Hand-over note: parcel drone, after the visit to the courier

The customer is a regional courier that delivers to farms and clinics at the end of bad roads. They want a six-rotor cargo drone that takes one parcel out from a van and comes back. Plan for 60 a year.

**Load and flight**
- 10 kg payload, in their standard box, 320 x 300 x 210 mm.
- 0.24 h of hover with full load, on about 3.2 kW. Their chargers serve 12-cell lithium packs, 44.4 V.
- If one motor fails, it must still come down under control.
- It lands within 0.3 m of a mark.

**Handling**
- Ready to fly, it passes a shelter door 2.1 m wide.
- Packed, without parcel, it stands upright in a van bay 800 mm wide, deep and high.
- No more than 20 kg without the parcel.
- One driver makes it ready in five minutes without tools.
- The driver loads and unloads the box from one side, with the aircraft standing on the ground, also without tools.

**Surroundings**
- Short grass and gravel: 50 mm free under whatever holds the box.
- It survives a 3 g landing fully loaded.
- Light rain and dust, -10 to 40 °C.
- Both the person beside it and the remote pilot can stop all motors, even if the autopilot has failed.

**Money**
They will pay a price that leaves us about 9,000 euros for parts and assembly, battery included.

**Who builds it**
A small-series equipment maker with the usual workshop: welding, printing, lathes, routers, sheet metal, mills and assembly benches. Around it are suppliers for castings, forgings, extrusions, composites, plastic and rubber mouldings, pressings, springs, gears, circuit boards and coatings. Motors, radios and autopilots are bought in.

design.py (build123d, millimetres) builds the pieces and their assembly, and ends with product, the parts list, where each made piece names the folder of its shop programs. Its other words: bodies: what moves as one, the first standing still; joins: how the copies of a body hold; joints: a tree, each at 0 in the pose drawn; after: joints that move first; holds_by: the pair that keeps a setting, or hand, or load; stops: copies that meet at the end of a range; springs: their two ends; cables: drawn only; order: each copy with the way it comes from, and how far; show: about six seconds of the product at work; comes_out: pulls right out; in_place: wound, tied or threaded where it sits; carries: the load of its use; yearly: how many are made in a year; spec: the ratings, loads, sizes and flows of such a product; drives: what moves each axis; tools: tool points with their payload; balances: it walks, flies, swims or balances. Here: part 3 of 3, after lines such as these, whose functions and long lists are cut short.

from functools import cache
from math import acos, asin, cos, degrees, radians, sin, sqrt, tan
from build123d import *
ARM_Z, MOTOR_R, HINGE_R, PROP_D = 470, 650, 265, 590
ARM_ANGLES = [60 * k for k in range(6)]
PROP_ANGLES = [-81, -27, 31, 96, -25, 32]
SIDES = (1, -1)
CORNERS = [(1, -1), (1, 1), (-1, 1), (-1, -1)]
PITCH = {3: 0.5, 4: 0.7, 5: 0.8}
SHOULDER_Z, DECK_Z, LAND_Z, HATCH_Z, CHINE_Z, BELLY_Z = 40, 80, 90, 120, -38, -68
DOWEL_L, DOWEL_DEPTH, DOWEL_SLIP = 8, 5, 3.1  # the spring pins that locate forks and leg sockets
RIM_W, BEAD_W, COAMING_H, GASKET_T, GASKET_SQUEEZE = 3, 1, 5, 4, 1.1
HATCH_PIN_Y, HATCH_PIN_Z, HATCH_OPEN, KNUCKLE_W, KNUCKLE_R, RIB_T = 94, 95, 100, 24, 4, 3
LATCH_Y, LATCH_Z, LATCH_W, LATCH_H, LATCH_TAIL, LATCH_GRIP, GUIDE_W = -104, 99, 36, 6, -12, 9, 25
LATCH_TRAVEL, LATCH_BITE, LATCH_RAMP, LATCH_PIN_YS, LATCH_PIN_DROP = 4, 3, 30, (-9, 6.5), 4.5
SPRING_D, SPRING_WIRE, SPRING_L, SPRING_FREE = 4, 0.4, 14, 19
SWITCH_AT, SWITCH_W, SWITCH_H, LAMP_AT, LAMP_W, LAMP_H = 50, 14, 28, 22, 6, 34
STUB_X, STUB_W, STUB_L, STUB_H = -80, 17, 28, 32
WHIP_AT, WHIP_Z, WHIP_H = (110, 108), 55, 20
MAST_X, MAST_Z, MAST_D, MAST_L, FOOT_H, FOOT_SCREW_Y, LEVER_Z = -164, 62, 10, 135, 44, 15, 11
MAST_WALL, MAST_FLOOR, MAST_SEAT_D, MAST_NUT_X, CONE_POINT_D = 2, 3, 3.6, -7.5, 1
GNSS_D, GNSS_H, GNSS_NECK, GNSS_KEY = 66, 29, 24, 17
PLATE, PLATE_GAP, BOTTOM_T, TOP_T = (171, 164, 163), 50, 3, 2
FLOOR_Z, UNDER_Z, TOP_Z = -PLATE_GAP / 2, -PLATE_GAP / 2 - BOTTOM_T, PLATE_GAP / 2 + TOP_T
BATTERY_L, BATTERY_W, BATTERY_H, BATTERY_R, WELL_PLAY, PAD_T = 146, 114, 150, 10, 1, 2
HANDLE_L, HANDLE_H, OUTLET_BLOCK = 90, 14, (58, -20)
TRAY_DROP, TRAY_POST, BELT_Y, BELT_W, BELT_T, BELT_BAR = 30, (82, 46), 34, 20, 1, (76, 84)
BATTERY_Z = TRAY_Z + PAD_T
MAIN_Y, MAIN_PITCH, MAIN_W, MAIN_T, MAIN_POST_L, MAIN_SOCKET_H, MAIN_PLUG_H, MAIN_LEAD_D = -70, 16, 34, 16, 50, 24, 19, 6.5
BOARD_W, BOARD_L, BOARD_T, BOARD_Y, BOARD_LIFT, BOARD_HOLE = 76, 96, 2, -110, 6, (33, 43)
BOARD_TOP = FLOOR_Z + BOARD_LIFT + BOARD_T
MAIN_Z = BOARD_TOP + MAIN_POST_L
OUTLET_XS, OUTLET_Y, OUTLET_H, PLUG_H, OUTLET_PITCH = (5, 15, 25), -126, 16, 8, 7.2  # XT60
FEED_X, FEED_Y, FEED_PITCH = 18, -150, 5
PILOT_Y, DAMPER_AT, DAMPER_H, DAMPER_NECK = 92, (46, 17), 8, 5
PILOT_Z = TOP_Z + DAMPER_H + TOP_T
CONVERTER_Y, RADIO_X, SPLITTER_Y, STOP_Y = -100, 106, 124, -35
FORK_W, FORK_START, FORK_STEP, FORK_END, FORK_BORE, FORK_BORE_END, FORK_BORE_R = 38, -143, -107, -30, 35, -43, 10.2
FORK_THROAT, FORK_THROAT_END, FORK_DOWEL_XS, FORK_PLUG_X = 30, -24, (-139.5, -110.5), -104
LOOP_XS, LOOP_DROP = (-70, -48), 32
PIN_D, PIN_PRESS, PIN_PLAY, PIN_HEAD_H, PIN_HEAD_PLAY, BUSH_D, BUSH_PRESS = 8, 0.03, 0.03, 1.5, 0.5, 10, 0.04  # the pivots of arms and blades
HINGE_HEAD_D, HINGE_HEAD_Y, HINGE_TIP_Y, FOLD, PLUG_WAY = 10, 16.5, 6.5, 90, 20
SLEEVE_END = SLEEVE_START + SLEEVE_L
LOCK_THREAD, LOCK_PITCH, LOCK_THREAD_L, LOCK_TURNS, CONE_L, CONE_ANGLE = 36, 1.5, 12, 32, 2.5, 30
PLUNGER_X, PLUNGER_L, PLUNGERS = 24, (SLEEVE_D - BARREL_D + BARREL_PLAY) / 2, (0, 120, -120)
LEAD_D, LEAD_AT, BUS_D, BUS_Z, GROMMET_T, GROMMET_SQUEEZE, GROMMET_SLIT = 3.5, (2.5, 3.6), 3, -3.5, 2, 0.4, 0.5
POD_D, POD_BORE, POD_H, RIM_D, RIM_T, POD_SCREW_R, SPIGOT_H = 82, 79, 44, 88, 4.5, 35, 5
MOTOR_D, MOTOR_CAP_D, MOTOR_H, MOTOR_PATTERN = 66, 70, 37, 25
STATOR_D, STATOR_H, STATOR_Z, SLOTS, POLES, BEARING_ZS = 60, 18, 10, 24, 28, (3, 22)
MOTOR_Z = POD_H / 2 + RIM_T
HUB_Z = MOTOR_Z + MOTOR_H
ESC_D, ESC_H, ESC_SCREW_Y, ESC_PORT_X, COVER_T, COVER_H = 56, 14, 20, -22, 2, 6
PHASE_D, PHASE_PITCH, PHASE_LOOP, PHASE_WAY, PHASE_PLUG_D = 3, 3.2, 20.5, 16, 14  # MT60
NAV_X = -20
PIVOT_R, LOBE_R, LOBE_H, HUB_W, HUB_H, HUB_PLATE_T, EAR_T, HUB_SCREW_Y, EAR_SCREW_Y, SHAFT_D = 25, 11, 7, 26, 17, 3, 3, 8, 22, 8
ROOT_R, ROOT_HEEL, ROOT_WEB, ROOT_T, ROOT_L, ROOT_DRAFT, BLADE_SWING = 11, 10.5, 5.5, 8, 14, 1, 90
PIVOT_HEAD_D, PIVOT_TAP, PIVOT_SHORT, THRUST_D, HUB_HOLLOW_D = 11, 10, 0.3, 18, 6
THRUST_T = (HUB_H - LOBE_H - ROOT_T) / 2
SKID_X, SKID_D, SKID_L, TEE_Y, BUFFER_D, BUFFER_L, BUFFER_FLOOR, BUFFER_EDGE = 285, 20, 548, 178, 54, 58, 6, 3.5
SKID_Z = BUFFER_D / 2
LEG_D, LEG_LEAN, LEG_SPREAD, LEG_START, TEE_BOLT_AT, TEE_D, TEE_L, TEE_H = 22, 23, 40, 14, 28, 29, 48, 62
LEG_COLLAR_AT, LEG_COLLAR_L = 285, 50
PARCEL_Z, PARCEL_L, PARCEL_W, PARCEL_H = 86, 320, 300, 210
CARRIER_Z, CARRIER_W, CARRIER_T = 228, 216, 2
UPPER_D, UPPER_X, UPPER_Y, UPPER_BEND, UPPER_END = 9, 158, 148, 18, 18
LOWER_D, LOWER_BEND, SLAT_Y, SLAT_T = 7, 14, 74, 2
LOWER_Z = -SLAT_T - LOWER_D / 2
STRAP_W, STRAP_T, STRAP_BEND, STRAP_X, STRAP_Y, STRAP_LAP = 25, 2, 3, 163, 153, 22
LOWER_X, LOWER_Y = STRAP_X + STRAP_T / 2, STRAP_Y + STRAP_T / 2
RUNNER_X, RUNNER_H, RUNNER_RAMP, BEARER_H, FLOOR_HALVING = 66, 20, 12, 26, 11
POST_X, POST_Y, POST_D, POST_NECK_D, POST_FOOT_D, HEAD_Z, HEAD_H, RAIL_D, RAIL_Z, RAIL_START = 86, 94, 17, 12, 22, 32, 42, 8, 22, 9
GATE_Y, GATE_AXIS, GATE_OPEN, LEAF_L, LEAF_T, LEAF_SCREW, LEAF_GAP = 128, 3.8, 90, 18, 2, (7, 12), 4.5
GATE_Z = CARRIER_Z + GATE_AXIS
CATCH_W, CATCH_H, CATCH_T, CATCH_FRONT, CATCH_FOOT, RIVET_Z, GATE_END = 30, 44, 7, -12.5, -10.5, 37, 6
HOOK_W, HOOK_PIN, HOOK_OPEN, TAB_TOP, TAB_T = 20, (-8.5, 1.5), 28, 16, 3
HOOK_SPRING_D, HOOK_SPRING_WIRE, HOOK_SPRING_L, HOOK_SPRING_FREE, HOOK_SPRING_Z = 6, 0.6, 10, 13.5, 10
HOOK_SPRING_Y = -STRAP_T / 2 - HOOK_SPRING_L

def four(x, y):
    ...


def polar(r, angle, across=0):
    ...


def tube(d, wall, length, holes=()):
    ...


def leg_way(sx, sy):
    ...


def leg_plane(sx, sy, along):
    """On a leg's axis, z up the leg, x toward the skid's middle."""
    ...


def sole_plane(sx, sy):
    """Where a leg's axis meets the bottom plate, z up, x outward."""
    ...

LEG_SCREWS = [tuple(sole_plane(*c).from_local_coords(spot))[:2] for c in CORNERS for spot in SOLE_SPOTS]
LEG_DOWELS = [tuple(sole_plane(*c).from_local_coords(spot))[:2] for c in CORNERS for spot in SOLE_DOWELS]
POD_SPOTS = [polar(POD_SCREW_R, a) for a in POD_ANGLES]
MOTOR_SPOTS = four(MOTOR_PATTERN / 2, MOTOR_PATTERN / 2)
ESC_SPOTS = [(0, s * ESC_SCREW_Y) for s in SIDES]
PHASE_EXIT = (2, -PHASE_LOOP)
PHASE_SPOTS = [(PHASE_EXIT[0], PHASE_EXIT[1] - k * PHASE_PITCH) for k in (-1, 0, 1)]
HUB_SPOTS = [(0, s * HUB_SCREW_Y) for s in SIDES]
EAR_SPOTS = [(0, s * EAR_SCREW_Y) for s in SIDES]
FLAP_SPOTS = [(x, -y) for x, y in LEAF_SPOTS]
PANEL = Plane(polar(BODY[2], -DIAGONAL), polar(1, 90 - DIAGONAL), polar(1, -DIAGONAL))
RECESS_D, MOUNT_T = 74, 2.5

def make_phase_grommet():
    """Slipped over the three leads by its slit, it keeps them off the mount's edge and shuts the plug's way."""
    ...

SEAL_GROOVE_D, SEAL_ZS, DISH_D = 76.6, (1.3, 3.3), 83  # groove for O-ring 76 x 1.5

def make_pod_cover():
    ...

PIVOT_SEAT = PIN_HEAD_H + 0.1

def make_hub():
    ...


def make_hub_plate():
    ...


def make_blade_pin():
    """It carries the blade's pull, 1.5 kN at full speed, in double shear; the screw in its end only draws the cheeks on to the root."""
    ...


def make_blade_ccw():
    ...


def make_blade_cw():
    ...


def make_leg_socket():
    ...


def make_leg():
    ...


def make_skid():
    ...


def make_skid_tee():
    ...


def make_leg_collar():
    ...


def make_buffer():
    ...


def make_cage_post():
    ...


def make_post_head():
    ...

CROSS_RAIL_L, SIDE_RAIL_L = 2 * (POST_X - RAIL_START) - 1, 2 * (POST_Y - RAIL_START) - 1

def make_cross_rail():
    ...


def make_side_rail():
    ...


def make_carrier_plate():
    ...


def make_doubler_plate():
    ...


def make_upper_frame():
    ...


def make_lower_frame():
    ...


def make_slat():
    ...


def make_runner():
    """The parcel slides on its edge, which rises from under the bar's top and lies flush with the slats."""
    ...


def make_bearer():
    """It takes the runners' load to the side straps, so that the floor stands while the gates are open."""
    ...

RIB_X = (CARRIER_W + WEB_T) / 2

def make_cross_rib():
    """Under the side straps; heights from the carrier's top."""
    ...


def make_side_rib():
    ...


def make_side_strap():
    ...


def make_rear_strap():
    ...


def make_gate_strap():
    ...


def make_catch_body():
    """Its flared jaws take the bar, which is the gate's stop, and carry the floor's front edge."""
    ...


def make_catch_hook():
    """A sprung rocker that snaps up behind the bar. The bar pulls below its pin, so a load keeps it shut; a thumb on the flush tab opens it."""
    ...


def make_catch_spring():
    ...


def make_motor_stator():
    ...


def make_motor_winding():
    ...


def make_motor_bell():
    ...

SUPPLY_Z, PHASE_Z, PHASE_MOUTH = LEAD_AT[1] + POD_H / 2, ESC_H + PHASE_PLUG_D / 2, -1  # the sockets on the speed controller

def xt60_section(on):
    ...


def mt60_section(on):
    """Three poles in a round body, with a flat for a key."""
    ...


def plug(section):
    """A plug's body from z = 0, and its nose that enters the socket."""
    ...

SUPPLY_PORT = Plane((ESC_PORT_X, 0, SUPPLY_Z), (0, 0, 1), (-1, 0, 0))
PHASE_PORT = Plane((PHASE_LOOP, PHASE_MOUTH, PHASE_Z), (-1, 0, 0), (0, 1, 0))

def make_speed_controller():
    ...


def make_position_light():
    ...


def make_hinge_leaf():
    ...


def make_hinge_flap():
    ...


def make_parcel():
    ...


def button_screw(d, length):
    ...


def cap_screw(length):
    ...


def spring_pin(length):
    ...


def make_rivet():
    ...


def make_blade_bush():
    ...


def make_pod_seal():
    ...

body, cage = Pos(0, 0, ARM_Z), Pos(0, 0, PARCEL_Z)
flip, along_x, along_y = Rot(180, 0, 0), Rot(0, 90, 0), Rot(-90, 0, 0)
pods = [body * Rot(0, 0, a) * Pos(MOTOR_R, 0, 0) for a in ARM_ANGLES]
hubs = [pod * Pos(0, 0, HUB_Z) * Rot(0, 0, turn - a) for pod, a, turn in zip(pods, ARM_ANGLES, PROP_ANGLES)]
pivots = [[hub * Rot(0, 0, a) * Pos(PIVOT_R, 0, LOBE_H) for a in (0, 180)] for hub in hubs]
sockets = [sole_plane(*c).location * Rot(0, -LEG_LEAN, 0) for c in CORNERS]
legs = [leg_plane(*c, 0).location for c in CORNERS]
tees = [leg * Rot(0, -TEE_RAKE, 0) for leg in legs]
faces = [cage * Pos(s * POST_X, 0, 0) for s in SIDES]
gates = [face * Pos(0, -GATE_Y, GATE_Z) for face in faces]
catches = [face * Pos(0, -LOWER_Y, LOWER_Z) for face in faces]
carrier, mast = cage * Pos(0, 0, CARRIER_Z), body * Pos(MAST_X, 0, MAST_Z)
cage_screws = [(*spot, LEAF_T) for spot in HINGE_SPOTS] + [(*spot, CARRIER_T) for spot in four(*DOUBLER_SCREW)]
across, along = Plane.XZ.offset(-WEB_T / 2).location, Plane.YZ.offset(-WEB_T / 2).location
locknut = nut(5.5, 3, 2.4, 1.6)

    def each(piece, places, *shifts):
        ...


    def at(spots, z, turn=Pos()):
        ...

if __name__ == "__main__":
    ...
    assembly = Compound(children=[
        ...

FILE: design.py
        *each(make_phase_grommet(), pods, Pos(*PHASE_EXIT, MOTOR_Z - GROMMET_T)),  # Phase grommet
        *each(make_pod_cover(), pods, Pos(0, 0, -POD_H / 2)),  # Pod cover
        *each(make_pod_seal(), pods, Pos(0, 0, sum(SEAL_ZS) / 2 - POD_H / 2)),  # Pod seal
        *each(cap_screw(50), pods, *at(POD_SPOTS, -POD_H / 2 - COVER_T, flip)),  # Pod screw
        *each(make_speed_controller(), pods, Pos(0, 0, -POD_H / 2)),  # Speed controller
        *each(plug(xt60_section), pods, Pos(0, 0, -POD_H / 2) * SUPPLY_PORT.location),  # Supply plug
        *each(plug(mt60_section), pods, Pos(0, 0, -POD_H / 2) * PHASE_PORT.location),  # Phase plug
        *each(button_screw(3, 8), pods, *at(ESC_SPOTS, -POD_H / 2 - COVER_T, flip)),  # Controller screw
        *each(make_position_light(), pods, Pos(NAV_X, 0, -POD_H / 2 - COVER_T)),  # Position light
        *each(make_motor_stator(), pods, Pos(0, 0, MOTOR_Z)),  # Motor stator
        *each(make_motor_winding(), pods, Pos(0, 0, MOTOR_Z)),  # Motor winding
        *each(tube(22, 6, 6), pods, *[Pos(0, 0, MOTOR_Z + z) for z in BEARING_ZS]),  # Motor bearing
        *each(button_screw(4, 8), pods, *at(MOTOR_SPOTS, MOTOR_Z - MOUNT_T, flip)),  # Motor screw
        *each(make_motor_bell(), hubs, Pos(0, 0, -MOTOR_H)),  # Motor bell
        *each(make_hub(), hubs),  # Hub
        *each(make_hub_plate(), hubs, Pos(0, 0, HUB_H)),  # Hub plate
        *each(button_screw(3, 25), hubs, *at(HUB_SPOTS, HUB_H + HUB_PLATE_T)),  # Hub screw
        *each(button_screw(3, 8), hubs, *at(EAR_SPOTS, EAR_T)),  # Ear screw
        *each(make_blade_cw(), sum(pivots[0::2], []), Pos(0, 0, THRUST_T + ROOT_T / 2)),  # Blade CW
        *each(make_blade_ccw(), sum(pivots[1::2], []), Pos(0, 0, THRUST_T + ROOT_T / 2)),  # Blade CCW
        *each(make_blade_bush(), sum(pivots, []), Pos(0, 0, THRUST_T + ROOT_T / 2)),  # Blade bush
        *each(tube(THRUST_D, (THRUST_D - PIN_D - 0.2) / 2, THRUST_T), sum(pivots, []), Pos(), Pos(0, 0, THRUST_T + ROOT_T)),  # Blade washer
        *each(make_blade_pin(), sum(pivots, []), Pos(0, 0, PIVOT_SEAT - LOBE_H)),  # Blade pin
        *each(button_screw(5, 8), sum(pivots, []), Pos(0, 0, HUB_H + HUB_PLATE_T - LOBE_H)),  # Blade bolt
        *each(make_leg_socket(), sockets),  # Leg socket
        *each(spring_pin(DOWEL_L), [body], *at(LEG_DOWELS, UNDER_Z - DOWEL_DEPTH)),  # Leg dowel
        *each(button_screw(4, 10), [body], *at(LEG_SCREWS, FLOOR_Z)),  # Socket screw
        *each(make_leg(), legs, Pos(0, 0, LEG_START)),  # Leg
        *each(make_leg_collar(), [legs[0] * Rot(0, 0, 130), legs[3] * Rot(0, 0, -130)], Pos(0, 0, LEG_COLLAR_AT)),  # Leg collar
        *each(make_skid_tee(), tees),  # Skid tee
        *each(button_screw(3, 35), legs, Pos(-15, 0, TEE_BOLT_AT) * Rot(0, -90, 0)),  # Tee bolt
        *each(locknut, legs, Pos(15, 0, TEE_BOLT_AT) * along_x),  # Tee nut
        *each(make_skid(), at([(s * SKID_X, -SKID_L / 2) for s in SIDES], SKID_Z, along_y)),  # Skid
        *each(make_buffer(), [Pos(sx * SKID_X, sy * SKID_L / 2, SKID_Z) * Rot(-90 * sy, 0, 0) for sx, sy in CORNERS]),  # Buffer
        *each(make_cage_post(), [carrier], *at(four(POST_X, POST_Y), 0)),  # Cage post
        *each(button_screw(5, 12), at(four(POST_X, POST_Y), ARM_Z + FLOOR_Z) + at(four(POST_X, POST_Y), PARCEL_Z + CARRIER_Z - CARRIER_T, flip)),  # Post screw
        *each(make_post_head(), [carrier * Pos(sx * POST_X, sy * POST_Y, HEAD_Z) * Rot(0, 0, 90 - 90 * sx) for sx, sy in CORNERS]),  # Post head
        *each(make_cross_rail(), [carrier], *at([(-CROSS_RAIL_L / 2, -s * POST_Y) for s in SIDES], HEAD_Z + RAIL_Z, along_x)),  # Cross rail
        *each(make_side_rail(), [carrier], *at([(s * POST_X, -SIDE_RAIL_L / 2) for s in SIDES], HEAD_Z + RAIL_Z, along_y)),  # Side rail
        carrier * Pos(0, 0, -CARRIER_T) * make_carrier_plate(),  # Carrier plate-1
        carrier * make_doubler_plate(),  # Doubler plate-1
        carrier * Pos(0, 0, -UPPER_D / 2) * make_upper_frame(),  # Upper frame-1
        cage * Pos(0, 0, LOWER_Z) * make_lower_frame(),  # Lower frame-1
        *each(make_slat(), [cage], *at([(0, s * SLAT_Y) for s in SIDES], LOWER_Z)),  # Slat
        *each(make_runner(), [cage], *at([(s * RUNNER_X, 0) for s in SIDES], 0, along)),  # Runner
        cage * across * make_bearer(),  # Bearer-1
        carrier * across * make_cross_rib(),  # Cross rib-1
        *each(make_side_rib(), [carrier], *at([(s * RIB_X, 0) for s in SIDES], 0, along)),  # Side rib
        *each(make_rear_strap(), faces, Pos(0, 0, CARRIER_Z)),  # Rear strap
        *each(make_side_strap(), [carrier], Pos(), Rot(0, 0, 180)),  # Side strap
        *each(make_hinge_leaf(), gates),  # Hinge leaf
        *each(make_hinge_flap(), gates),  # Hinge flap
        *each(button_screw(3, 10), [carrier], *[Pos(spot) for spot in cage_screws]),  # Cage screw
        *each(locknut, [carrier], *at([spot[:2] for spot in cage_screws], -CARRIER_T, flip)),  # Cage nut
        *each(make_gate_strap(), gates),  # Gate strap
        *each(button_screw(3, 4), gates, *at(FLAP_SPOTS, LEAF_T + STRAP_T - GATE_AXIS)),  # Gate screw
        *each(make_catch_body(), catches),  # Catch body
        *each(make_rivet(), catches, Pos(0, STRAP_T / 2, RIVET_Z) * along_y),  # Catch rivet
        *each(spring_pin(CATCH_W), catches, Pos(-CATCH_W / 2, *HOOK_PIN) * along_x),  # Catch pin
        *each(make_catch_spring(), catches, Pos(0, HOOK_SPRING_Y, HOOK_SPRING_Z) * along_y),  # Catch spring
        *each(make_catch_hook(), catches),  # Catch hook
        cage * make_parcel(),  # Parcel-1
    ])


# ---- The product
UP, DOWN, EAST, WEST, FRONT, BACK = (0, 0, 1), (0, 0, -1), (1, 0, 0), (-1, 0, 0), (0, -1, 0), (0, 1, 0)
SIX, FOUR, TWO = range(1, 7), range(1, 5), range(1, 3)
BLACK, POWDER, SHELL, CARBON, STEEL = "#1f2022 anodised", "#1f2022 paint", "#38393b paint", "#2a2a2b plastic", "stainless steel"
ALU, HARD_ALU, SHEET_ALU, ROD_ALU, LAMINATE = "aluminium 6061-T6", "aluminium 7075-T6", "aluminium 5052-H32", "aluminium 6061-T4", "phenolic laminate"
PIN_STEEL, SPRING_STEEL = "stainless steel 420", "stainless spring steel 301"
MOTOR = "brushless outrunner motor 6018, 24 slots 28 poles, 150 rpm/V, 44.4 V 1800 W, 30 A, 47 A peak, on two sealed 6900 bearings"
MAIN_PLUG = "keyed anti-spark connector pair with four signal pins, 60 V 180 A, 300 A peak"
GATE_HINGE = "stainless constant-torque hinge 25 x 36, 0.3 N m, with a stop at 90 degrees"
UNLOCKED = 360 * LOCK_TURNS
UNHOOKED, GATES_UP = {f"hook {k}": HOOK_OPEN for k in TWO}, {f"gate {k}": GATE_OPEN for k in TWO}


def made(name, material, finish, **more):
    return {name: {"folder": name.lower().replace(" ", "_"), "material": material, "finish": finish, **more}}


def unit(name, what, grams, finish="black plastic", **more):
    return {name: {"bought": what, "grams": grams, "finish": finish, **more}}


def standard(what, *names, finish=STEEL):
    return {name: {"bought": what, "finish": finish} for name in names}


def thread(d, a, b, male=False, pitch=None):
    return {"male": male, "d": d, "pitch": pitch or PITCH[d], "from": a, "to": b}


def threads(d, spots, z0, z1):
    return [thread(d, (x, y, z0), (x, y, z1)) for x, y in spots]


def of(k, *pieces):
    """The copies in the k-th set; (name, n) if each set has n of them."""
    counted = [piece if isinstance(piece, tuple) else (piece, 1) for piece in pieces]
    return [f"{name}-{(k - 1) * n + i + 1}" for name, n in counted for i in range(n)]


def put(copies, way=UP, travel=40):
    return {"put": [copies] if isinstance(copies, str) else copies, "from": tuple(way), "travel": travel}


def group(name, first, *steps):
    return {"group": name, "steps": [{"put": [first] if isinstance(first, str) else first}, *steps]}


def on_arm(k, r, across=0, z=0):
    return (*polar(r, ARM_ANGLES[k - 1], across), ARM_Z + z)


def arm_way(k, out, across=0, z=0):
    return (*polar(out, ARM_ANGLES[k - 1], across), z)


def blades(k):
    return of((k + 1) // 2, ("Blade CW" if k % 2 else "Blade CCW", 2))


def pinch_steps(n, way):
    return [put(f"Pinch screw-{n}", way, 25), put(f"Pinch nut-{n}", -Vector(way), 15)]


def arm_bodies(k):
    bushes = of(k, ("Blade bush", 2))
    return {f"arm {k}": of(k, "Tube socket", ("Hinge bush", 2), ("Tube screw", 2), "Arm tube", "Pod", "Cable grommet", "Key screw", "Band screw", "Pinch screw", "Pinch nut", "Motor mount", "Phase grommet", "Pod cover",
                           "Pod seal", ("Pod screw", 4), "Speed controller", "Supply plug", "Phase plug", ("Controller screw", 2), "Position light", "Motor stator", "Motor winding", ("Motor bearing", 2), ("Motor screw", 4)),
            f"sleeve {k}": of(k, "Lock sleeve", ("Sleeve plunger", len(PLUNGERS))),
            f"rotor {k}": of(k, "Motor bell", "Hub", "Hub plate", ("Hub screw", 2), ("Ear screw", 2), ("Blade washer", 4), ("Blade pin", 2), ("Blade bolt", 2)),
            **{f"blade {k}{end}": [blade, bush] for end, blade, bush in zip("ab", blades(k), bushes)}}


def stowed(k):
    """Hub across the arm, both blades laid in along it, sleeve run back."""
    turn = (ARM_ANGLES[k - 1] + 90 - PROP_ANGLES[k - 1]) % 360
    return {f"rotor {k}": turn, f"blade {k}a": BLADE_SWING, f"blade {k}b": -BLADE_SWING, f"lock {k}": UNLOCKED}


def arm_joints(k):
    hub = Vector(on_arm(k, MOTOR_R, z=HUB_Z + LOBE_H + THRUST_T + ROOT_T / 2))
    return [{"name": f"fold {k}", "type": "hinge", "on": "frame", "moves": f"arm {k}", "at": on_arm(k, HINGE_R), "axis": arm_way(k, 0, 1), "range": [0, FOLD], "after": stowed(k), "holds_by": of(k, "Lock sleeve", "Stop collar")},
            {"name": f"lock {k}", "type": "screw", "on": f"arm {k}", "moves": f"sleeve {k}", "at": on_arm(k, HINGE_R + SLEEVE_END), "axis": arm_way(k, 1), "pitch": LOCK_PITCH, "range": [0, UNLOCKED], "comes_out": True},
            {"name": f"rotor {k}", "type": "hinge", "on": f"arm {k}", "moves": f"rotor {k}", "at": on_arm(k, MOTOR_R, z=MOTOR_Z + STATOR_Z), "axis": UP},
            *[{"name": f"blade {k}{end}", "type": "hinge", "on": f"rotor {k}", "moves": f"blade {k}{end}", "at": hub + Vector(polar(s * PIVOT_R, PROP_ANGLES[k - 1])), "axis": UP,
               "range": [-BLADE_SWING, BLADE_SWING], "holds_by": [washer, blade]} for end, s, blade, washer in zip("ab", SIDES, blades(k), of(k, ("Blade washer", 4))[1::2])]]

def arm_steps(k):
    """The harness is drawn through with its plugs on; the pod is wired from its open top, and the motor goes on last."""
    out, back, sides = arm_way(k, 1), arm_way(k, -1), (arm_way(k, 0, 1), arm_way(k, 0, -1))
    pairs = lambda piece: [put(copy, way) for copy, way in zip(of(k, (piece, 2)), sides)]
    return [group(f"motor {k}", f"Motor mount-{k}", put(of(k, "Motor stator", "Motor winding", ("Motor bearing", 2), "Motor bell")), put(of(k, ("Motor screw", 4), "Phase grommet"), DOWN)),
            group(f"cover {k}", f"Pod cover-{k}", put(f"Pod seal-{k}"), put(f"Speed controller-{k}"), put(of(k, ("Controller screw", 2), "Position light"), DOWN)),
            group(f"pod {k}", f"Pod-{k}", put(f"Cable grommet-{k}", back)),
            group(f"arm {k}", f"Tube socket-{k}", *pairs("Hinge bush"), put(f"Arm tube-{k}", out), *pairs("Tube screw")),
            put(f"Stop collar-{k}", out, 70), put(of(k, ("Collar screw", 2))), *pairs("Tab screw"), put(f"@arm {k}", out, 60), *pairs("Hinge pin"), put(f"Lock sleeve-{k}", out, 400),
            *[put(copy, arm_way(k, 0, -sin(radians(a)), cos(radians(a))), 15) for copy, a in zip(of(k, ("Sleeve plunger", len(PLUNGERS))), PLUNGERS)],
            {"put": [f"Fork plug-{k}"], "path": [arm_way(k, FORK_START - FORK_PLUG_X - GASKET_T - 1), (0, 0, 60)]},
            put(f"@pod {k}", out), put(f"Key screw-{k}"), put(f"Band screw-{k}", DOWN), *pinch_steps(k, sides[0]), put(f"@cover {k}", DOWN),
            {"put": [f"Supply plug-{k}"], "path": [arm_way(k, -7), (0, 0, 40)]}, {"put": [f"Phase plug-{k}"], "path": [arm_way(k, 0, 7), (0, 0, 40)]},
            put(f"@motor {k}"), put(of(k, ("Pod screw", 4)), DOWN, 60)]


def propeller_steps(k):
    """Blades are weighed and paired to 0.1 g, and each propeller is balanced on its hub before it is fitted."""
    washers = of(k, ("Blade washer", 4))
    return [*[group(f"blade {k}{end}", blade, put(bush)) for end, blade, bush in zip("ab", blades(k), of(k, ("Blade bush", 2)))],
            group(f"propeller {k}", f"Hub-{k}", put(of(k, ("Blade pin", 2)), DOWN), put(washers[0::2]), put(f"@blade {k}a"), put(f"@blade {k}b"), put(washers[1::2]), put(f"Hub plate-{k}"), put(of(k, ("Blade bolt", 2)))),
            put(f"@propeller {k}"), put(of(k, ("Hub screw", 2), ("Ear screw", 2)))]


def leg_steps(k):
    leg = leg_plane(*CORNERS[k - 1], 0)
    collar = {1: [put("Leg collar-1", leg.z_dir, 200)], 4: [put("Leg collar-2", leg.z_dir, 200)]}.get(k, [])
    return [group(f"leg {k}", f"Skid tee-{k}", put(f"Leg-{k}", leg.z_dir, 60), put(f"Tee bolt-{k}", -leg.x_dir, 45), put(f"Tee nut-{k}", leg.x_dir, 20), *collar),
            put(f"@leg {k}", -leg.z_dir, 60), *pinch_steps(6 + k, sole_plane(*CORNERS[k - 1]).y_dir)]


def at_catch(k, y, z):
    return SIDES[k - 1] * POST_X, y - LOWER_Y, PARCEL_Z + LOWER_Z + z


def gate_steps(k):
    return [group(f"gate {k}", f"Gate strap-{k}", put(f"Catch body-{k}", FRONT), put(f"Catch rivet-{k}", FRONT), put(f"Catch spring-{k}", FRONT)), put(f"@gate {k}", FRONT), put(of(k, ("Gate screw", 2))),
            {**put(f"Catch hook-{k}", FRONT), "turn": {"at": at_catch(k, *HOOK_PIN), "axis": WEST, "angle": HOOK_OPEN}}, put(f"Catch pin-{k}", (SIDES[k - 1], 0, 0))]


def cable(d, colour, corners, moving=None):
    """A cable along corners (x, y, height from the arms' axes), each rounded to over three diameters; moving: (body, index of its first corner)."""
    spots = [Vector(x, y, ARM_Z + z) for x, y, z in corners]
    ways = [(b - a).normalized() for a, b in zip(spots, spots[1:])]
    owner = lambda i: moving[0] if moving and i >= moving[1] % len(spots) else "frame"
    through = [[owner(0), spots[0], ways[0]]]
    for i, (before, after) in enumerate(zip(ways, ways[1:]), 1):
        back = 3.2 * d * tan(radians(before.get_angle(after)) / 2)
        through += [[owner(i), spots[i] - before * back, before], [owner(i), spots[i] + after * back, after]] if back > 0.1 else [[owner(i), spots[i], after]]
    return {"d": d, "finish": f"{colour} rubber", "through": [*through, [owner(len(ways)), spots[-1], ways[-1]]]}


def arm_cables(k):
    """Two 14 AWG leads from the power board and a CAN cable from the splitter, round the battery and through fork and tube; three phases with a service loop in the pod.
    The leads slide in the foam plug and take the fold's 6 mm from their slack in the body."""
    a = ARM_ANGLES[k - 1]
    side, row = (1 if cos(radians(a)) > 0 else -1), round(sin(radians(a)))
    spot = lambda r, across, z: (*polar(r, a, across), z)
    lanes = {-1: (OUTLET_XS[2], [(OUTLET_XS[2], -90)], 104), 0: (OUTLET_XS[1], [(OUTLET_XS[1], -85), (66, -80), (96, -50)], 96), 1: (OUTLET_XS[0], [(OUTLET_XS[0], -80), (62, -74), (88, -48), (88, 52)], 90)}
    tail = lambda across, z, end: [spot(HINGE_R + FORK_END, across, z), spot(HINGE_R + SLEEVE_END, across, z), spot(MOTOR_R + end, across, z)]
    x, lane, entry = lanes[row]
    leads = [cable(LEAD_D, colour, [(side * x, OUTLET_Y + s * OUTLET_PITCH / 2, BOARD_TOP + OUTLET_H + PLUG_H), (side * x, OUTLET_Y + s * OUTLET_PITCH / 2, 20.5 - 2 * s),
                                 *[(side * u, v, 17 - 2 * s) for u, v in lane], spot(entry, s * LEAD_AT[0], LEAD_AT[1]), *tail(s * LEAD_AT[0], LEAD_AT[1], ESC_PORT_X - PLUG_H)], (f"arm {k}", -2))
             for s, colour in zip(SIDES, ("red", "black"))]
    x, lane, entry = lanes[-row]
    loop = [spot(HINGE_R + at, 0, z) for at, z in ((LOOP_XS[0], BUS_Z), (LOOP_XS[0], -LOOP_DROP), (LOOP_XS[1], -LOOP_DROP), (LOOP_XS[1], BUS_Z))]
    bus = cable(BUS_D, "black", [(side * x, SPLITTER_Y, FLOOR_Z + 10), (side * x, SPLITTER_Y, BUS_Z), *[(side * u, -v, BUS_Z) for u, v in lane], spot(entry, 0, BUS_Z), *loop, *tail(0, BUS_Z, ESC_PORT_X)], (f"arm {k}", -2))
    low, high = PHASE_Z - POD_H / 2, MOTOR_Z - 11
    turn = lambda r: [(r, PHASE_MOUTH + PLUG_H, low), (r, r, low), (-r, r, high - 2), (-r, -r, high), (PHASE_EXIT[0], -r, high), (PHASE_EXIT[0], -r, MOTOR_Z + 6)]
    phases = [cable(PHASE_D, "black", [spot(MOTOR_R + u, v, z) for u, v, z in turn(-y)], (f"arm {k}", 0)) for _, y in PHASE_SPOTS]
    light = [cable(1, colour, [spot(MOTOR_R + NAV_X, 0.6 * s, -POD_H / 2), spot(MOTOR_R + NAV_X, 0.6 * s, -POD_H / 2 - COVER_T)], (f"arm {k}", 0)) for s, colour in zip(SIDES, ("black", "red"))]
    return [*leads, bus, *phases, *light]


def body_cables():
    low, port = TOP_Z + 7, PILOT_Z + 7
    poles = list(zip(SIDES, ("red", "black")))
    panel = lambda at, depth, z: (*tuple(PANEL.from_local_coords((at, 0, -depth)))[:2], z)
    plug_top, pack_top, (block_x, block_y) = MAIN_Z + MAIN_SOCKET_H + MAIN_PLUG_H, BATTERY_Z + BATTERY_H, OUTLET_BLOCK
    pack_lead = lambda x, y, u, z: [(x, y, plug_top), (x, y, pack_top + z), (u, y, pack_top + z), (u, block_y, pack_top + z)]
    return [*[cable(MAIN_LEAD_D, colour, pack_lead(s * MAIN_PITCH / 2, MAIN_Y, block_x, 9.5 - 3.5 * s)) for s, colour in poles],
            cable(2.5, "grey", pack_lead(0, MAIN_Y + 6, block_x - 8, 9.5)),
            *[cable(MAIN_LEAD_D, colour, [(s * MAIN_PITCH / 2, MAIN_Y, MAIN_Z), (s * MAIN_PITCH / 2, MAIN_Y, BOARD_TOP)]) for s, colour in poles],
            cable(2.5, "grey", [(-MAIN_W / 2, MAIN_Y, port), (-80, MAIN_Y, port), (-80, PILOT_Y - 14, port), (-39, PILOT_Y - 14, port)]),
            *[cable(2, colour, [(x + s * FEED_PITCH / 2, FEED_Y, BOARD_TOP), (x + s * FEED_PITCH / 2, FEED_Y, low), (x + s * FEED_PITCH / 2, CONVERTER_Y - 18, low)]) for x in (FEED_X, -FEED_X) for s, colour in poles],
            *[cable(1.6, colour, [(FEED_X + 13, CONVERTER_Y, low + s), (82, CONVERTER_Y, low + s), (82, PILOT_Y - 16, port + s), (39, PILOT_Y - 16, port + s)]) for s, colour in poles],
            # The two receivers' own supply, past the flight controller
            *[cable(1.6, colour, [(FEED_X + 13, CONVERTER_Y - 4, low + s), (87, CONVERTER_Y - 4, low + s), (87, -8, low + s), (RADIO_X - 13, -8, low + s)]) for s, colour in poles],
            *[cable(1.6, colour, [(FEED_X + 13, CONVERTER_Y - 8, low + s), (RADIO_X - 9, CONVERTER_Y - 8, low + s), (RADIO_X - 9, STOP_Y - 6, low + s)]) for s, colour in poles],
            *[cable(1.6, colour, [(-FEED_X - 13, CONVERTER_Y + 8, low + s), (-84, CONVERTER_Y + 8, low + s), (-84, PILOT_Y - 10, port + s), (-39, PILOT_Y - 10, port + s)]) for s, colour in poles],
            *[cable(1.6, colour, [(-FEED_X - 13, CONVERTER_Y, low + s), (-RADIO_X, CONVERTER_Y, low + s), (-RADIO_X, -27, low + s)]) for s, colour in poles],
            cable(2.5, "grey", [(0, FEED_Y, BOARD_TOP), (0, FEED_Y, port), (0, -88, port + 2), (78, -88, port + 2), (78, PILOT_Y - 11, port + 4), (39, PILOT_Y - 11, port + 4)]),
            cable(3, "black", [(0, PILOT_Y + 21, port), (0, SPLITTER_Y + 7, port), (0, SPLITTER_Y + 7, FLOOR_Z + 10)]),
            cable(2.5, "grey", [(RADIO_X - 6, 22, low), (RADIO_X - 6, PILOT_Y - 6, port), (39, PILOT_Y - 6, port)]),
            cable(2.5, "grey", [(-RADIO_X - 6, 27, low), (-RADIO_X - 6, PILOT_Y - 6, port), (-39, PILOT_Y - 6, port)]),
            cable(3, "black", [(MAST_X, 0, MAST_Z + MAST_FLOOR + MAST_L), (MAST_X, 0, TOP_Z + 4), (-120, PILOT_Y + 4, low + 4), (-39, PILOT_Y + 4, port)]),
            cable(1.8, "black", [(*WHIP_AT, WHIP_Z - 10), (*WHIP_AT, low), (WHIP_AT[0], 22, low)]),
            cable(1.8, "black", [(-RADIO_X + 8, 27, low), (-RADIO_X + 8, 64, low), (-45, 64, low), (-45, 64, LAND_Z - 20), (-45, 64, HATCH_Z - 16), (STUB_X, 0, HATCH_Z - 16), (STUB_X, 0, HATCH_Z - 7)], ("hatch", -2)),
            *[cable(1.4, colour, [panel(LAMP_AT + 2 + s, 9, 0), panel(LAMP_AT + 2 + s, 42, 0), panel(LAMP_AT + 2 + s, 42, port + 6), (87 + s, -20, port + 6), (87 + s, PILOT_Y + 4 + s, port + 4), (39, PILOT_Y + 4 + s, port + 4)])
              for s, colour in poles],
            # The enable line: the flight controller's 5 V outlet, arming switch, the stop receiver's relay, the control receiver's cut relay, splitter
            cable(1.4, "red", [(39, PILOT_Y + 10, port + 4), (92, PILOT_Y + 10, port + 4), (92, -20, port + 4), panel(SWITCH_AT - 1, 42, port + 4), panel(SWITCH_AT - 1, 42, 0), panel(SWITCH_AT - 1, 9, 0)]),
            cable(1.4, "red", [panel(SWITCH_AT + 1, 9, 0), panel(SWITCH_AT + 1, 42, 0), panel(SWITCH_AT + 1, 42, low), (RADIO_X + 8, STOP_Y - 15, low), (RADIO_X + 8, STOP_Y - 6, low)]),
            cable(1.4, "red", [(RADIO_X + 13, STOP_Y, low), (RADIO_X + 24, STOP_Y, low), (RADIO_X + 24, -10, low), (RADIO_X + 13, -10, low)]),
            cable(1.4, "red", [(RADIO_X + 10, 22, low - 3), (RADIO_X + 10, 60, low - 3), (70, SPLITTER_Y + 7, low - 3), (10, SPLITTER_Y + 7, low - 3), (10, SPLITTER_Y + 7, FLOOR_Z + 10)])]


product = {
    "name": "Six-rotor parcel drone",
    "yearly": 60,
    "balances": True,
    "pieces": {
        **made("Canopy", "PA12", SHELL), **made("Lower shell", "PA12", SHELL), **made("Hatch", "PA12", SHELL),
        **{k: v for name in ("Hatch latch", "Mast foot", "Skid tee", "Leg collar", "Post head", "Catch body", "Catch hook") for k, v in made(name, "PA12", "#232426 plastic").items()},
        **{k: v for name in ("Bottom plate", "Top plate", "Battery tray", "Floating plate", "Arm tube", "Leg", "Skid", "Cross rail", "Side rail") for k, v in made(name, LAMINATE, CARBON).items()},
        **{k: v for name in ("Stop collar", "Pod", "Motor mount", "Pod cover", "Leg socket", "Cage post", "Mast") for k, v in made(name, ALU, BLACK).items()},
        **{k: v for name in ("Carrier plate", "Slat", "Runner", "Bearer", "Cross rib", "Side rib", "Side strap", "Rear strap") for k, v in made(name, SHEET_ALU, POWDER).items()},
        **made("Doubler plate", SHEET_ALU, BLACK), **made("Gate strap", SHEET_ALU, BLACK),
        **made("Hinge fork", HARD_ALU, BLACK), **made("Hub", HARD_ALU, BLACK), **made("Hub plate", HARD_ALU, BLACK), **made("Hinge pin", PIN_STEEL, STEEL), **made("Blade pin", PIN_STEEL, STEEL),
        **made("Tube socket", HARD_ALU, BLACK, threads=[thread(LOCK_THREAD, (SLEEVE_END, 0, 0), (SLEEVE_END - LOCK_THREAD_L, 0, 0), True, LOCK_PITCH)]),
        **made("Lock sleeve", ALU, BLACK, threads=[thread(LOCK_THREAD, (SLEEVE_END, 0, 0), (SLEEVE_END - LOCK_THREAD_L + 1, 0, 0), False, LOCK_PITCH)]),
        **made("Upper frame", ROD_ALU, POWDER), **made("Lower frame", ROD_ALU, POWDER),
        **made("Blade CW", "PA6-GF30", "#48494c plastic"), **made("Blade CCW", "PA6-GF30", "#48494c plastic"),
        **{k: v for name in ("Buffer", "Battery pad", "Cable grommet", "Phase grommet") for k, v in made(name, "rubber EPDM", "black rubber").items()},
        **{k: v for name in ("Hatch gasket", "Port seal", "Fork plug") for k, v in made(name, "foam", "black rubber").items()},
        **made("Latch spring", SPRING_STEEL, STEEL), **made("Catch spring", SPRING_STEEL, STEEL), **made("Power board", "FR4", "green plastic"),
        **unit("Motor stator", MOTOR, 140, BLACK, threads=threads(4, MOTOR_SPOTS, 0, 6.5)), **unit("Motor winding", MOTOR, 60, "copper"), **unit("Motor bearing", MOTOR, 9, STEEL),
        **unit("Motor bell", MOTOR, 112, BLACK, threads=threads(3, HUB_SPOTS, MOTOR_H, MOTOR_H - 8) + threads(3, EAR_SPOTS, MOTOR_H, MOTOR_H - 5.5)),
        **unit("Speed controller", "potted round sensorless speed controller, 44.4 V 60 A, CAN, with logic-level enable input, light output and keyed sockets", 65, threads=threads(3, ESC_SPOTS, 0, 7)),
        **unit("Supply plug", "XT60 plug, 60 A", 3.5, "yellow plastic"), **unit("Phase plug", "MT60 three-pole plug, 60 A", 4, "yellow plastic"),
        **unit("Position light", "self-adhesive LED position light 5 V 0.5 W", 5),
        **unit("Battery", "lithium battery pack 12S 44.4 V 22 Ah, 15 C, 330 A, with handle, thermistor and a protection board that reports by CAN", 5600, "#3a4756 plastic"),
        **unit("Battery strap", "cinch strap 20 x 450 with buckle and two eyes", 8, material="fabric"),
        **unit("Main plug", MAIN_PLUG, 16, "yellow plastic"), **unit("Main socket", MAIN_PLUG, 22, "yellow plastic"),
        **unit("Arm outlet", "XT60 connector pair, 60 A", 4, "yellow plastic"), **unit("Arm plug", "XT60 connector pair, 60 A", 4, "yellow plastic"),
        **unit("CAN splitter", "CAN bus splitter with an enable line, eight JST-GH sockets", 15),
        **unit("Converter 5 V", "DC converter 60 V to 5 V 5 A, with a second output of 5 V 1 A that has its own current limit", 28, "aluminium"), **unit("Converter 12 V", "DC converter 60 V to 12 V 3 A, with a second output of 5 V 3 A", 28, "aluminium"),
        **unit("Data radio", "encrypted data link radio 12 V 5 W", 45, "aluminium"), **unit("Control receiver", "remote control receiver 5 V 0.5 W, with a normally closed motor-cut relay 12 V 1 A", 15),
        **unit("Stop receiver", "radio stop receiver 5 V 0.5 W, with a normally closed relay 12 V 1 A that stays open until reset, and a coded hand-held stop button, reach 50 m", 6),
        **unit("Flight controller", "flight controller 5 V 3 W, two redundant supply inputs, outlets limited to 1 A, three inertial units, two barometers, compass, buzzer", 75, "orange plastic"),
        **unit("Damper", "silicone damping ball 11 x 8, 50 Shore A", 1, "blue rubber", material="silicone"),
        **unit("GNSS head", "RTK satellite receiver with compass, 5 V 1 W, CAN", 70, "#2c2d2f plastic", threads=[thread(3, (-7.4, 0, -GNSS_KEY), (-MAST_D / 2, 0, -GNSS_KEY))]),
        **unit("Stub antenna", "bulkhead blade antenna, M6 x 0.75", 14, threads=[thread(6, (0, 0, 0), (0, 0, -7), True, 0.75)]), **unit("Whip antenna", "stub whip antenna 2.4 GHz", 2),
        **unit("Arming switch", "sealed slide-in arming switch 12 V 1 A", 9), **unit("Status light", "slide-in LED status light 5 V 0.5 W", 5, "light grey plastic"),
        **unit("Mast clamp screw", "tommy screw M4 x 14, cone point", 12, BLACK, threads=[thread(4, (0, 0, 1.5), (0, 0, 14), True)]),
        **unit("Standoff", "round aluminium standoff M3 x 50, tapped both ends", 3.5, "#a01e1e anodised", threads=[thread(3, (0, 0, 0), (0, 0, 10)), thread(3, (0, 0, PLATE_GAP), (0, 0, PLATE_GAP - 10))]),
        **unit("Tray standoff", "round aluminium standoff M4 x 30, tapped both ends", 3.5, "#a01e1e anodised", threads=[thread(4, (0, 0, 0), (0, 0, 10)), thread(4, (0, 0, TRAY_DROP), (0, 0, TRAY_DROP - 10))]),
        **unit("Board spacer", "male-female hexagon spacer M3 x 6, stud 8", 1.4, "brass", threads=[thread(3, (0, 0, 0), (0, 0, -8), True), thread(3, (0, 0, BOARD_LIFT), (0, 0, 1.2))]),
        **unit("Socket post", "male-female aluminium hexagon spacer M3 x 50, stud 6", 3.5, "aluminium", threads=[thread(3, (0, 0, 0), (0, 0, -6), True), thread(3, (0, 0, MAIN_POST_L), (0, 0, MAIN_POST_L - 8))]),
        **unit("Hinge bush", "flanged bronze bush with PTFE lining 8 x 10 x 5.5", 1.9, "bronze", material="phosphor bronze"), **unit("Blade bush", "oiled bronze bush 8 x 10 x 8", 1.6, "bronze", material="sintered bronze"),
        **unit("Blade washer", "PTFE thrust washer 8 x 18 x 1", 0.4, material="PTFE"),
        **unit("Hinge leaf", GATE_HINGE, 9, "blackened steel"), **unit("Hinge flap", GATE_HINGE, 7, "blackened steel", threads=threads(3, FLAP_SPOTS, LEAF_T - GATE_AXIS, -GATE_AXIS)),
        **unit("Sleeve plunger", "short flanged ball plunger M3, stainless, stroke 0.5, 4 N", 0.5, STEEL, threads=[thread(3, (0, 0, PLUNGER_L), (0, 0, 0.25), True)]),
        **unit("Parcel", "cardboard parcel 320 x 300 x 210", 450, "#b98a55 paint", material="card", prop=True),
        **standard("ISO7380 M3x4", "Gate screw"), **standard("ISO7380 M3x6", "Board screw", "Tab screw"),
        **standard("ISO7380 M3x8", "Standoff screw", "Shell screw", "Plug screw", "Collar screw", "Controller screw", "Ear screw"), **standard("ISO7380 M3x10", "Mast screw", "Cage screw"),
        **standard("ISO7380 M3x25", "Hub screw", finish="blackened steel"), **standard("ISO7380 M3x35", "Tee bolt"), **standard("ISO7380 M4x6", "Band screw", finish="blackened steel"),
        **standard("ISO7380 M4x8", "Motor screw", "Key screw"), **standard("ISO7380 M4x10", "Fork screw", "Tray screw", "Socket screw"), **standard("ISO7380 M5x8", "Blade bolt"), **standard("ISO7380 M5x12", "Post screw"),
        **standard("ISO4762 M3x8", "Canopy screw", finish="blackened steel"), **standard("ISO4762 M3x18", "Pinch screw", finish="blackened steel"), **standard("ISO4762 M3x50", "Pod screw"),
        **standard("ISO4026 M3x4", "Head screw"), **standard("ISO4026 M4x5", "Tube screw"), **standard("ISO4032 M4", "Mast nut"),
        **standard("ISO10511 M3", "Board nut", "Cage nut"), **standard("ISO10511 M3", "Pinch nut", "Tee nut", finish="blackened steel"), **standard("ISO4035 M6x0.75", "Antenna nut"),
        **standard("INSERT M3x4", "Shell insert", "Mast insert", finish="brass"),
        **{k: v for name, length in (("Fork dowel", DOWEL_L), ("Leg dowel", DOWEL_L), ("Catch pin", CATCH_W), ("Latch pin", LATCH_W), ("Hatch pin", 40))
           for k, v in unit(name, f"stainless coiled spring pin ISO 8750 3 x {length}", round(length / 30, 2), STEEL).items()},
        **standard("RIVET 3x9", "Catch rivet", finish="aluminium"), **standard("ORING 76x1.5", "Pod seal", finish="black rubber"),
    },
    "bodies": {
        "frame": ["Bottom plate-1"],
        **{name: copies for k in SIX for name, copies in arm_bodies(k).items()},
        "hatch": ["Hatch-1", "Stub antenna-1", "Antenna nut-1"], "latch": ["Hatch latch-1"],
        **{f"gate {k}": of(k, "Gate strap", "Hinge flap", ("Gate screw", 2), "Catch body", "Catch rivet", "Catch pin", "Catch spring") for k in TWO},
        **{f"hook {k}": of(k, "Catch hook") for k in TWO},
        "parcel": ["Parcel-1"],
    },
    # Screws without a locknut are set with medium threadlocker; the pod's screw heads seat on metal, and they, the motor's base and the mount's rim are bedded in silicone sealant
    "joins": [
        *[[pin, f"Hinge fork-{k}", "press"] for k in SIX for pin in of(k, ("Hinge pin", 2))],
        *[[copy, f"{piece}-{k}", "press"] for k in SIX for piece, inside in (("Tube socket", "Hinge bush"), ("Hub", "Blade pin"), ("Hinge fork", "Fork dowel")) for copy in of(k, (inside, 2))],
        *[[copy, f"Hinge fork-{k}", "press"] for k in SIX for copy in of(6 + k, ("Fork dowel", 2))], *[[copy, f"Leg socket-{k}", "press"] for k in FOUR for copy in of(k, ("Leg dowel", 2))],
        *[[bush, blade, "press"] for k in SIX for bush, blade in zip(of(k, ("Blade bush", 2)), blades(k))],
        *[[*of(k, a, b), how] for k in SIX for a, b, how in (("Arm tube", "Tube socket", "glue"), ("Pod", "Arm tube", "clamp"), ("Position light", "Pod cover", "glue"))],
        *[[*of(k, a, b), how] for k in SIX for a, b, how in (("Port seal", "Hinge fork", "glue"), ("Fork plug", "Hinge fork", "press"), ("Phase grommet", "Motor mount", "press"))],
        *[[*of(k, piece, "Speed controller"), "press"] for k in SIX for piece in ("Supply plug", "Phase plug")],
        *[[copy, "Power board-1", "solder"] for copy in of(1, ("Arm outlet", 6))],
        *[[*of(k, a, b), how] for k in FOUR for a, b, how in (("Leg socket", "Leg", "clamp"), ("Post head", "Cage post", "glue"))],
        *[[*of(k, "Catch pin", "Catch body"), "press"] for k in TWO],
        *[[f"{piece}-{k}", f"Skid-{(k + 1) // 2}", how] for k in FOUR for piece, how in (("Skid tee", "clamp"), ("Buffer", "press"))],
        *[[f"Post head-{k}", rail, "glue"] for k in FOUR for rail in (f"Side rail-{(k + 1) // 2}", f"Cross rail-{2 if k in (2, 3) else 1}")],
        *[[f"Damper-{k}", plate, "snap"] for k in FOUR for plate in ("Top plate-1", "Floating plate-1")],
        *[[copy, "Lower shell-1", "press"] for copy in of(1, ("Shell insert", 8))],
        *[[copy, "Canopy-1", "press"] for copy in of(1, ("Mast insert", 2), "Hatch pin", ("Latch pin", 2))],
        ["Leg collar-1", "Leg-1", "glue"], ["Leg collar-2", "Leg-4", "glue"], ["GNSS head-1", "Mast-1", "glue"],
        ["Hatch gasket-1", "Canopy-1", "glue"], ["Whip antenna-1", "Canopy-1", "glue"], ["Battery pad-1", "Battery tray-1", "glue"],
        *[[copy, "Top plate-1", "glue"] for copy in of(1, "Converter 5 V", "Converter 12 V", "Data radio", "Control receiver", "Stop receiver")],
        ["CAN splitter-1", "Bottom plate-1", "glue"], ["Flight controller-1", "Floating plate-1", "glue"],
        *[[strap, held, "tie"] for strap in of(1, ("Battery strap", 2)) for held in ("Battery-1", "Top plate-1")],
        # The cage is TIG welded; the butt weld that closes the lower frame on itself is drawn as its root gap
        *[[copy, "Lower frame-1", "weld"] for copy in of(1, ("Slat", 2), ("Runner", 2), "Bearer", ("Side strap", 2), ("Rear strap", 2))],
        *[[runner, copy, "weld"] for runner in of(1, ("Runner", 2)) for copy in of(1, ("Slat", 2), "Bearer")],
        *[[copy, "Upper frame-1", "weld"] for copy in of(1, "Carrier plate", ("Side strap", 2))],
        *[[copy, "Carrier plate-1", "weld"] for copy in of(1, "Cross rib", ("Side rib", 2), ("Side strap", 2), ("Rear strap", 2))],
        *[[copy, "Cross rib-1", "weld"] for copy in of(1, ("Side rib", 2), ("Side strap", 2))],
    ],
    "joints": [
        *[joint for k in SIX for joint in arm_joints(k)],
        {"name": "latch", "type": "slide", "on": "frame", "moves": "latch", "at": (0, LATCH_Y, ARM_Z + LATCH_Z), "axis": FRONT, "range": [0, LATCH_TRAVEL]},
        {"name": "hatch", "type": "hinge", "on": "frame", "moves": "hatch", "at": (0, HATCH_PIN_Y, ARM_Z + HATCH_PIN_Z), "axis": WEST, "range": [0, HATCH_OPEN], "after": {"latch": LATCH_TRAVEL}, "holds_by": "hand"},
        # To unload: press a buckle's tab and swing its gate up, where the hinge holds it (0.3 N m against 0.07); then the other; draw the parcel out. The gates snap shut
        *[{"name": f"gate {k}", "type": "hinge", "on": "frame", "moves": f"gate {k}", "at": (s * POST_X, -GATE_Y, PARCEL_Z + GATE_Z), "axis": WEST, "range": [0, GATE_OPEN],
           "after": {f"hook {k}": HOOK_OPEN}, "holds_by": of(k, "Hinge leaf", "Hinge flap")} for k, s in zip(TWO, SIDES)],
        *[{"name": f"hook {k}", "type": "hinge", "on": f"gate {k}", "moves": f"hook {k}", "at": at_catch(k, *HOOK_PIN), "axis": WEST, "range": [0, HOOK_OPEN]} for k in TWO],
        {"name": "parcel", "type": "slide", "on": "frame", "moves": "parcel", "at": (0, 0, PARCEL_Z), "axis": FRONT, "range": [0, PARCEL_W + 20], "comes_out": True, "after": {**UNHOOKED, **GATES_UP}},
    ],
    "stops": [
        *[{"joint": f"fold {k}", "at": end, "between": of(k, "Tube socket", "Hinge fork")} for k in SIX for end in (0, FOLD)],
        *[{"joint": f"lock {k}", "at": 0, "between": of(k, "Lock sleeve", "Stop collar")} for k in SIX],
        *[{"joint": f"gate {k}", "at": GATE_OPEN, "between": of(k, "Hinge flap", "Hinge leaf")} for k in TWO],
        *[{"joint": f"gate {k}", "at": 0, "between": [f"Catch body-{k}", "Lower frame-1"]} for k in TWO],
        *[{"joint": f"hook {k}", "at": end, "between": of(k, "Catch hook", "Catch body")} for k in TWO for end in (0, HOOK_OPEN)],
        *[{"joint": "latch", "at": end, "between": ["Hatch latch-1", "Latch pin-1"]} for end in (0, LATCH_TRAVEL)],
        {"joint": "hatch", "at": HATCH_OPEN, "between": ["Hatch-1", "Canopy-1"]},
    ],
    "springs": [{"copy": "Latch spring-1", "from": ["frame", (0, LATCH_Y - SPRING_L / 2, ARM_Z + LATCH_Z)], "to": ["latch", (0, LATCH_Y + SPRING_L / 2, ARM_Z + LATCH_Z)]},
                *[{"copy": f"Catch spring-{k}", "from": [f"gate {k}", at_catch(k, -STRAP_T / 2, HOOK_SPRING_Z)], "to": [f"hook {k}", at_catch(k, HOOK_SPRING_Y, HOOK_SPRING_Z)]} for k in TWO]],
    #   4,850 rpm takes 2.7 for 89 N, twice the take-off weight
    "drives": [{"joint": f"rotor {k}", "by": of(k, "Motor stator", "Motor bell"), "rated": 1.9, "peak": 3.0, "speed": 4850 * 6, "brake": False} for k in SIX],
    "tools": [{"on": "Bearer-1", "at": (0, 0, PARCEL_Z), "payload_kg": 10}],
    "carries": [{"on": of(1, ("Runner", 2), ("Slat", 2)), "newtons": 100}],
    # 44.4 V, 73 A in hover; the controllers limit each motor to 1,800 W, which is 284 A for seconds from a pack that has sagged to 38 V, against its 330 A.
    #   Battery, its two 8 AWG leads and main plug (the isolator, reached under the hatch), main socket, two 8 AWG leads, power board with its current sensor.
    #   Nothing opens this rail in flight: the pack's board stops only the charge, and warns the flight controller through the plug's signal pins. Each converter's feed has a 3 A fuse.
    #   Six XT60 outlets, each behind a 60 A fuse, 12 A in hover and 47 A peak, feed the speed controllers by two 14 AWG leads; each drives its motor by three phases and its position light by two leads.
    # 12 V, 3 A: converter on the power board's feed, to the data radio; coax from there to the stub antenna, slack at the hatch's hinge.
    # 5 V, 3 A: that converter's second output, to the flight controller's second input. Either input alone carries its 1.1 A, so no one fuse or converter stops the rotors.
    # 5 V, 5 A: converter on the power board's feed, to the flight controller. Its multi-core cables supply and read the GNSS head, the control receiver (read only)
    #   (coax to the whip), the data radio's port, the current sensor and the CAN splitter, from which one bus cable runs to each speed controller.
    #   The converter's second output, 5 V 1 A, feeds the control receiver and the stop receiver, 0.1 A each, past the flight controller.
    # Stop: the 5 V enable line runs from behind both inputs through the arming switch, the stop receiver's relay and the control receiver's cut relay to the splitter, and by a core of each bus cable to the gate drivers of
    #   its speed controller. Each of the three opens it and cuts all six drives whatever the flight controller commands; the status light shows it. A lost link leaves the relays shut.
    # The JST plugs of the signal cables and the XT30 plugs of the converters' leads are not drawn
    "cables": [*body_cables(), *[lead for k in SIX for lead in arm_cables(k)]],
    "order": [
        group("floor", "Lower frame-1", put("Slat-1", BACK, 110), put("Slat-2", FRONT, 110), put(of(1, ("Runner", 2)), DOWN), put("Bearer-1", DOWN)),
        group("rack", "Upper frame-1", put("Carrier plate-1", BACK, 200), put("Cross rib-1", DOWN), put(of(1, ("Side rib", 2)), DOWN), put(of(1, ("Side strap", 2), ("Rear strap", 2))), put("@floor", DOWN)),
        group("cage", "@rack", put("Doubler plate-1"), *[put(of(k, "Hinge leaf", "Hinge flap")) for k in TWO], put(of(1, ("Cage screw", 8))), put(of(1, ("Cage nut", 8)), DOWN)),
        *[group(f"fork {k}", f"Hinge fork-{k}", put(of(k, ("Fork dowel", 2)), DOWN), put(of(6 + k, ("Fork dowel", 2))), put(f"Port seal-{k}", arm_way(k, 1), 120)) for k in SIX],
        {"put": ["Bottom plate-1"]},
        *[put(f"@fork {k}", UP, 60) for k in SIX],
        put(of(1, ("Standoff", 12), ("Board spacer", 4), "CAN splitter"), UP, 60), put(of(1, ("Fork screw", 24), ("Standoff screw", 12), ("Board nut", 4)), DOWN),
        put(of(1, ("Tray standoff", 4)), DOWN), put(of(1, ("Tray screw", 4)), UP, 70), put("Battery tray-1", DOWN), put(of(2, ("Tray screw", 4)), DOWN), put("Battery pad-1", UP, 100),
        group("belly", "Lower shell-1", put(of(1, ("Shell insert", 4))), *[put(copy, (sx, 0, 0)) for copy, (sx, _) in zip(of(2, ("Shell insert", 4)), CORNERS)]),
        put("@belly", DOWN, 100), put(of(1, ("Shell screw", 4)), UP, 70), put(["Arming switch-1", "Status light-1"], UP, 60),
        *[put(f"Leg socket-{k}", -leg_way(*c), 70) for k, c in zip(FOUR, CORNERS)], put(of(1, ("Leg dowel", 8), ("Socket screw", 16)), UP, 70),
        group("left heads", "Post head-3", put("Side rail-2", FRONT), put("Post head-4", FRONT)),
        group("hanger", "Post head-2", put("Side rail-1", FRONT), put("Post head-1", FRONT), put(of(1, ("Cross rail", 2)), WEST), put("@left heads", WEST), put(of(1, ("Cage post", 4)), DOWN, 110)),
        put("@hanger", DOWN, 60), put(of(1, ("Post screw", 4)), UP, 70),
        # Arms and harness go in while the frame is open from above; the main socket comes on its two leads, soldered into the board on the bench
        *[step for k in SIX for step in arm_steps(k)],
        group("board", "Power board-1", *[put(of(k, "Arm outlet", "Arm plug")) for k in SIX]),
        put("@board", UP, 60), put(of(1, ("Board screw", 2), ("Socket post", 2)), UP, 70), put("Main socket-1"), put(of(1, ("Plug screw", 2))),
        put("Top plate-1"), put(of(2, ("Fork screw", 24), ("Standoff screw", 12))),
        put(of(1, ("Damper", 4), "Converter 5 V", "Converter 12 V", "Data radio", "Control receiver", "Stop receiver")), put("Floating plate-1"), put("Flight controller-1"),
        put("Battery-1", UP, 130), {"put": of(1, ("Battery strap", 2)), "in_place": "threaded"}, put("Main plug-1"),
        group("lid", "Hatch-1", put("Stub antenna-1"), put("Antenna nut-1", DOWN)),
        group("mast", "Mast foot-1", put("Mast nut-1", DOWN)),
        group("canopy", "Canopy-1", put(of(1, ("Mast insert", 2), "Hatch gasket", "Whip antenna", "Latch spring")), put("@lid"), put("Hatch pin-1", EAST, 50), put("Hatch latch-1"), put(of(1, ("Latch pin", 2)), EAST, 50),
              put("@mast"), put(of(1, ("Mast screw", 2)), UP, 60), put("Mast-1", UP, 60), put("Mast clamp screw-1", WEST), put("GNSS head-1"), put("Head screw-1", WEST)),
        put("@canopy", UP, 100), *[put(f"Canopy screw-{k}", (sx, 0, 0)) for k, (sx, _) in zip(FOUR, CORNERS)],
        put("@cage", DOWN), put(of(2, ("Post screw", 4)), DOWN),
        *[step for k in FOUR for step in leg_steps(k)], put(of(1, ("Skid", 2)), FRONT, 520),
        *[step for k, c in zip(FOUR, CORNERS) for step in (*pinch_steps(10 + k, leg_plane(*c, 0).y_dir), put(f"Buffer-{k}", (0, c[1], 0), 60))],
        *[step for k in SIX for step in propeller_steps(k)],
        put("Parcel-1", FRONT, PARCEL_W + 20), *[step for k in TWO for step in gate_steps(k)],
    ],
    "show": [
        {"move": {f"rotor {k}": (-1) ** k * 1440 for k in SIX}, "seconds": 2.2, "steady": True},
        {"move": {**UNHOOKED, "latch": LATCH_TRAVEL}, "seconds": 0.2},
        {"move": {**GATES_UP, "hatch": HATCH_OPEN}, "seconds": 0.7},
        {"move": {"parcel": 240}, "seconds": 0.6},
        {"move": {"parcel": 0}, "seconds": 0.5},
        {"move": {"gate 1": 0, "gate 2": 0, "hatch": 0}, "seconds": 0.6},
        {"move": {"hook 1": 0, "hook 2": 0, "latch": 0}, "seconds": 0.2},
        {"move": {name: value + (-1) ** k * 1440 * name.startswith("rotor") for k in SIX for name, value in stowed(k).items()}, "seconds": 0.9},
        {"move": {f"fold {k}": FOLD for k in SIX}, "seconds": 1.2},
    ],
    "spec": {"grams": 15200, "volts": 44.4, "watts": 3200, "run_hours": 0.24},
}
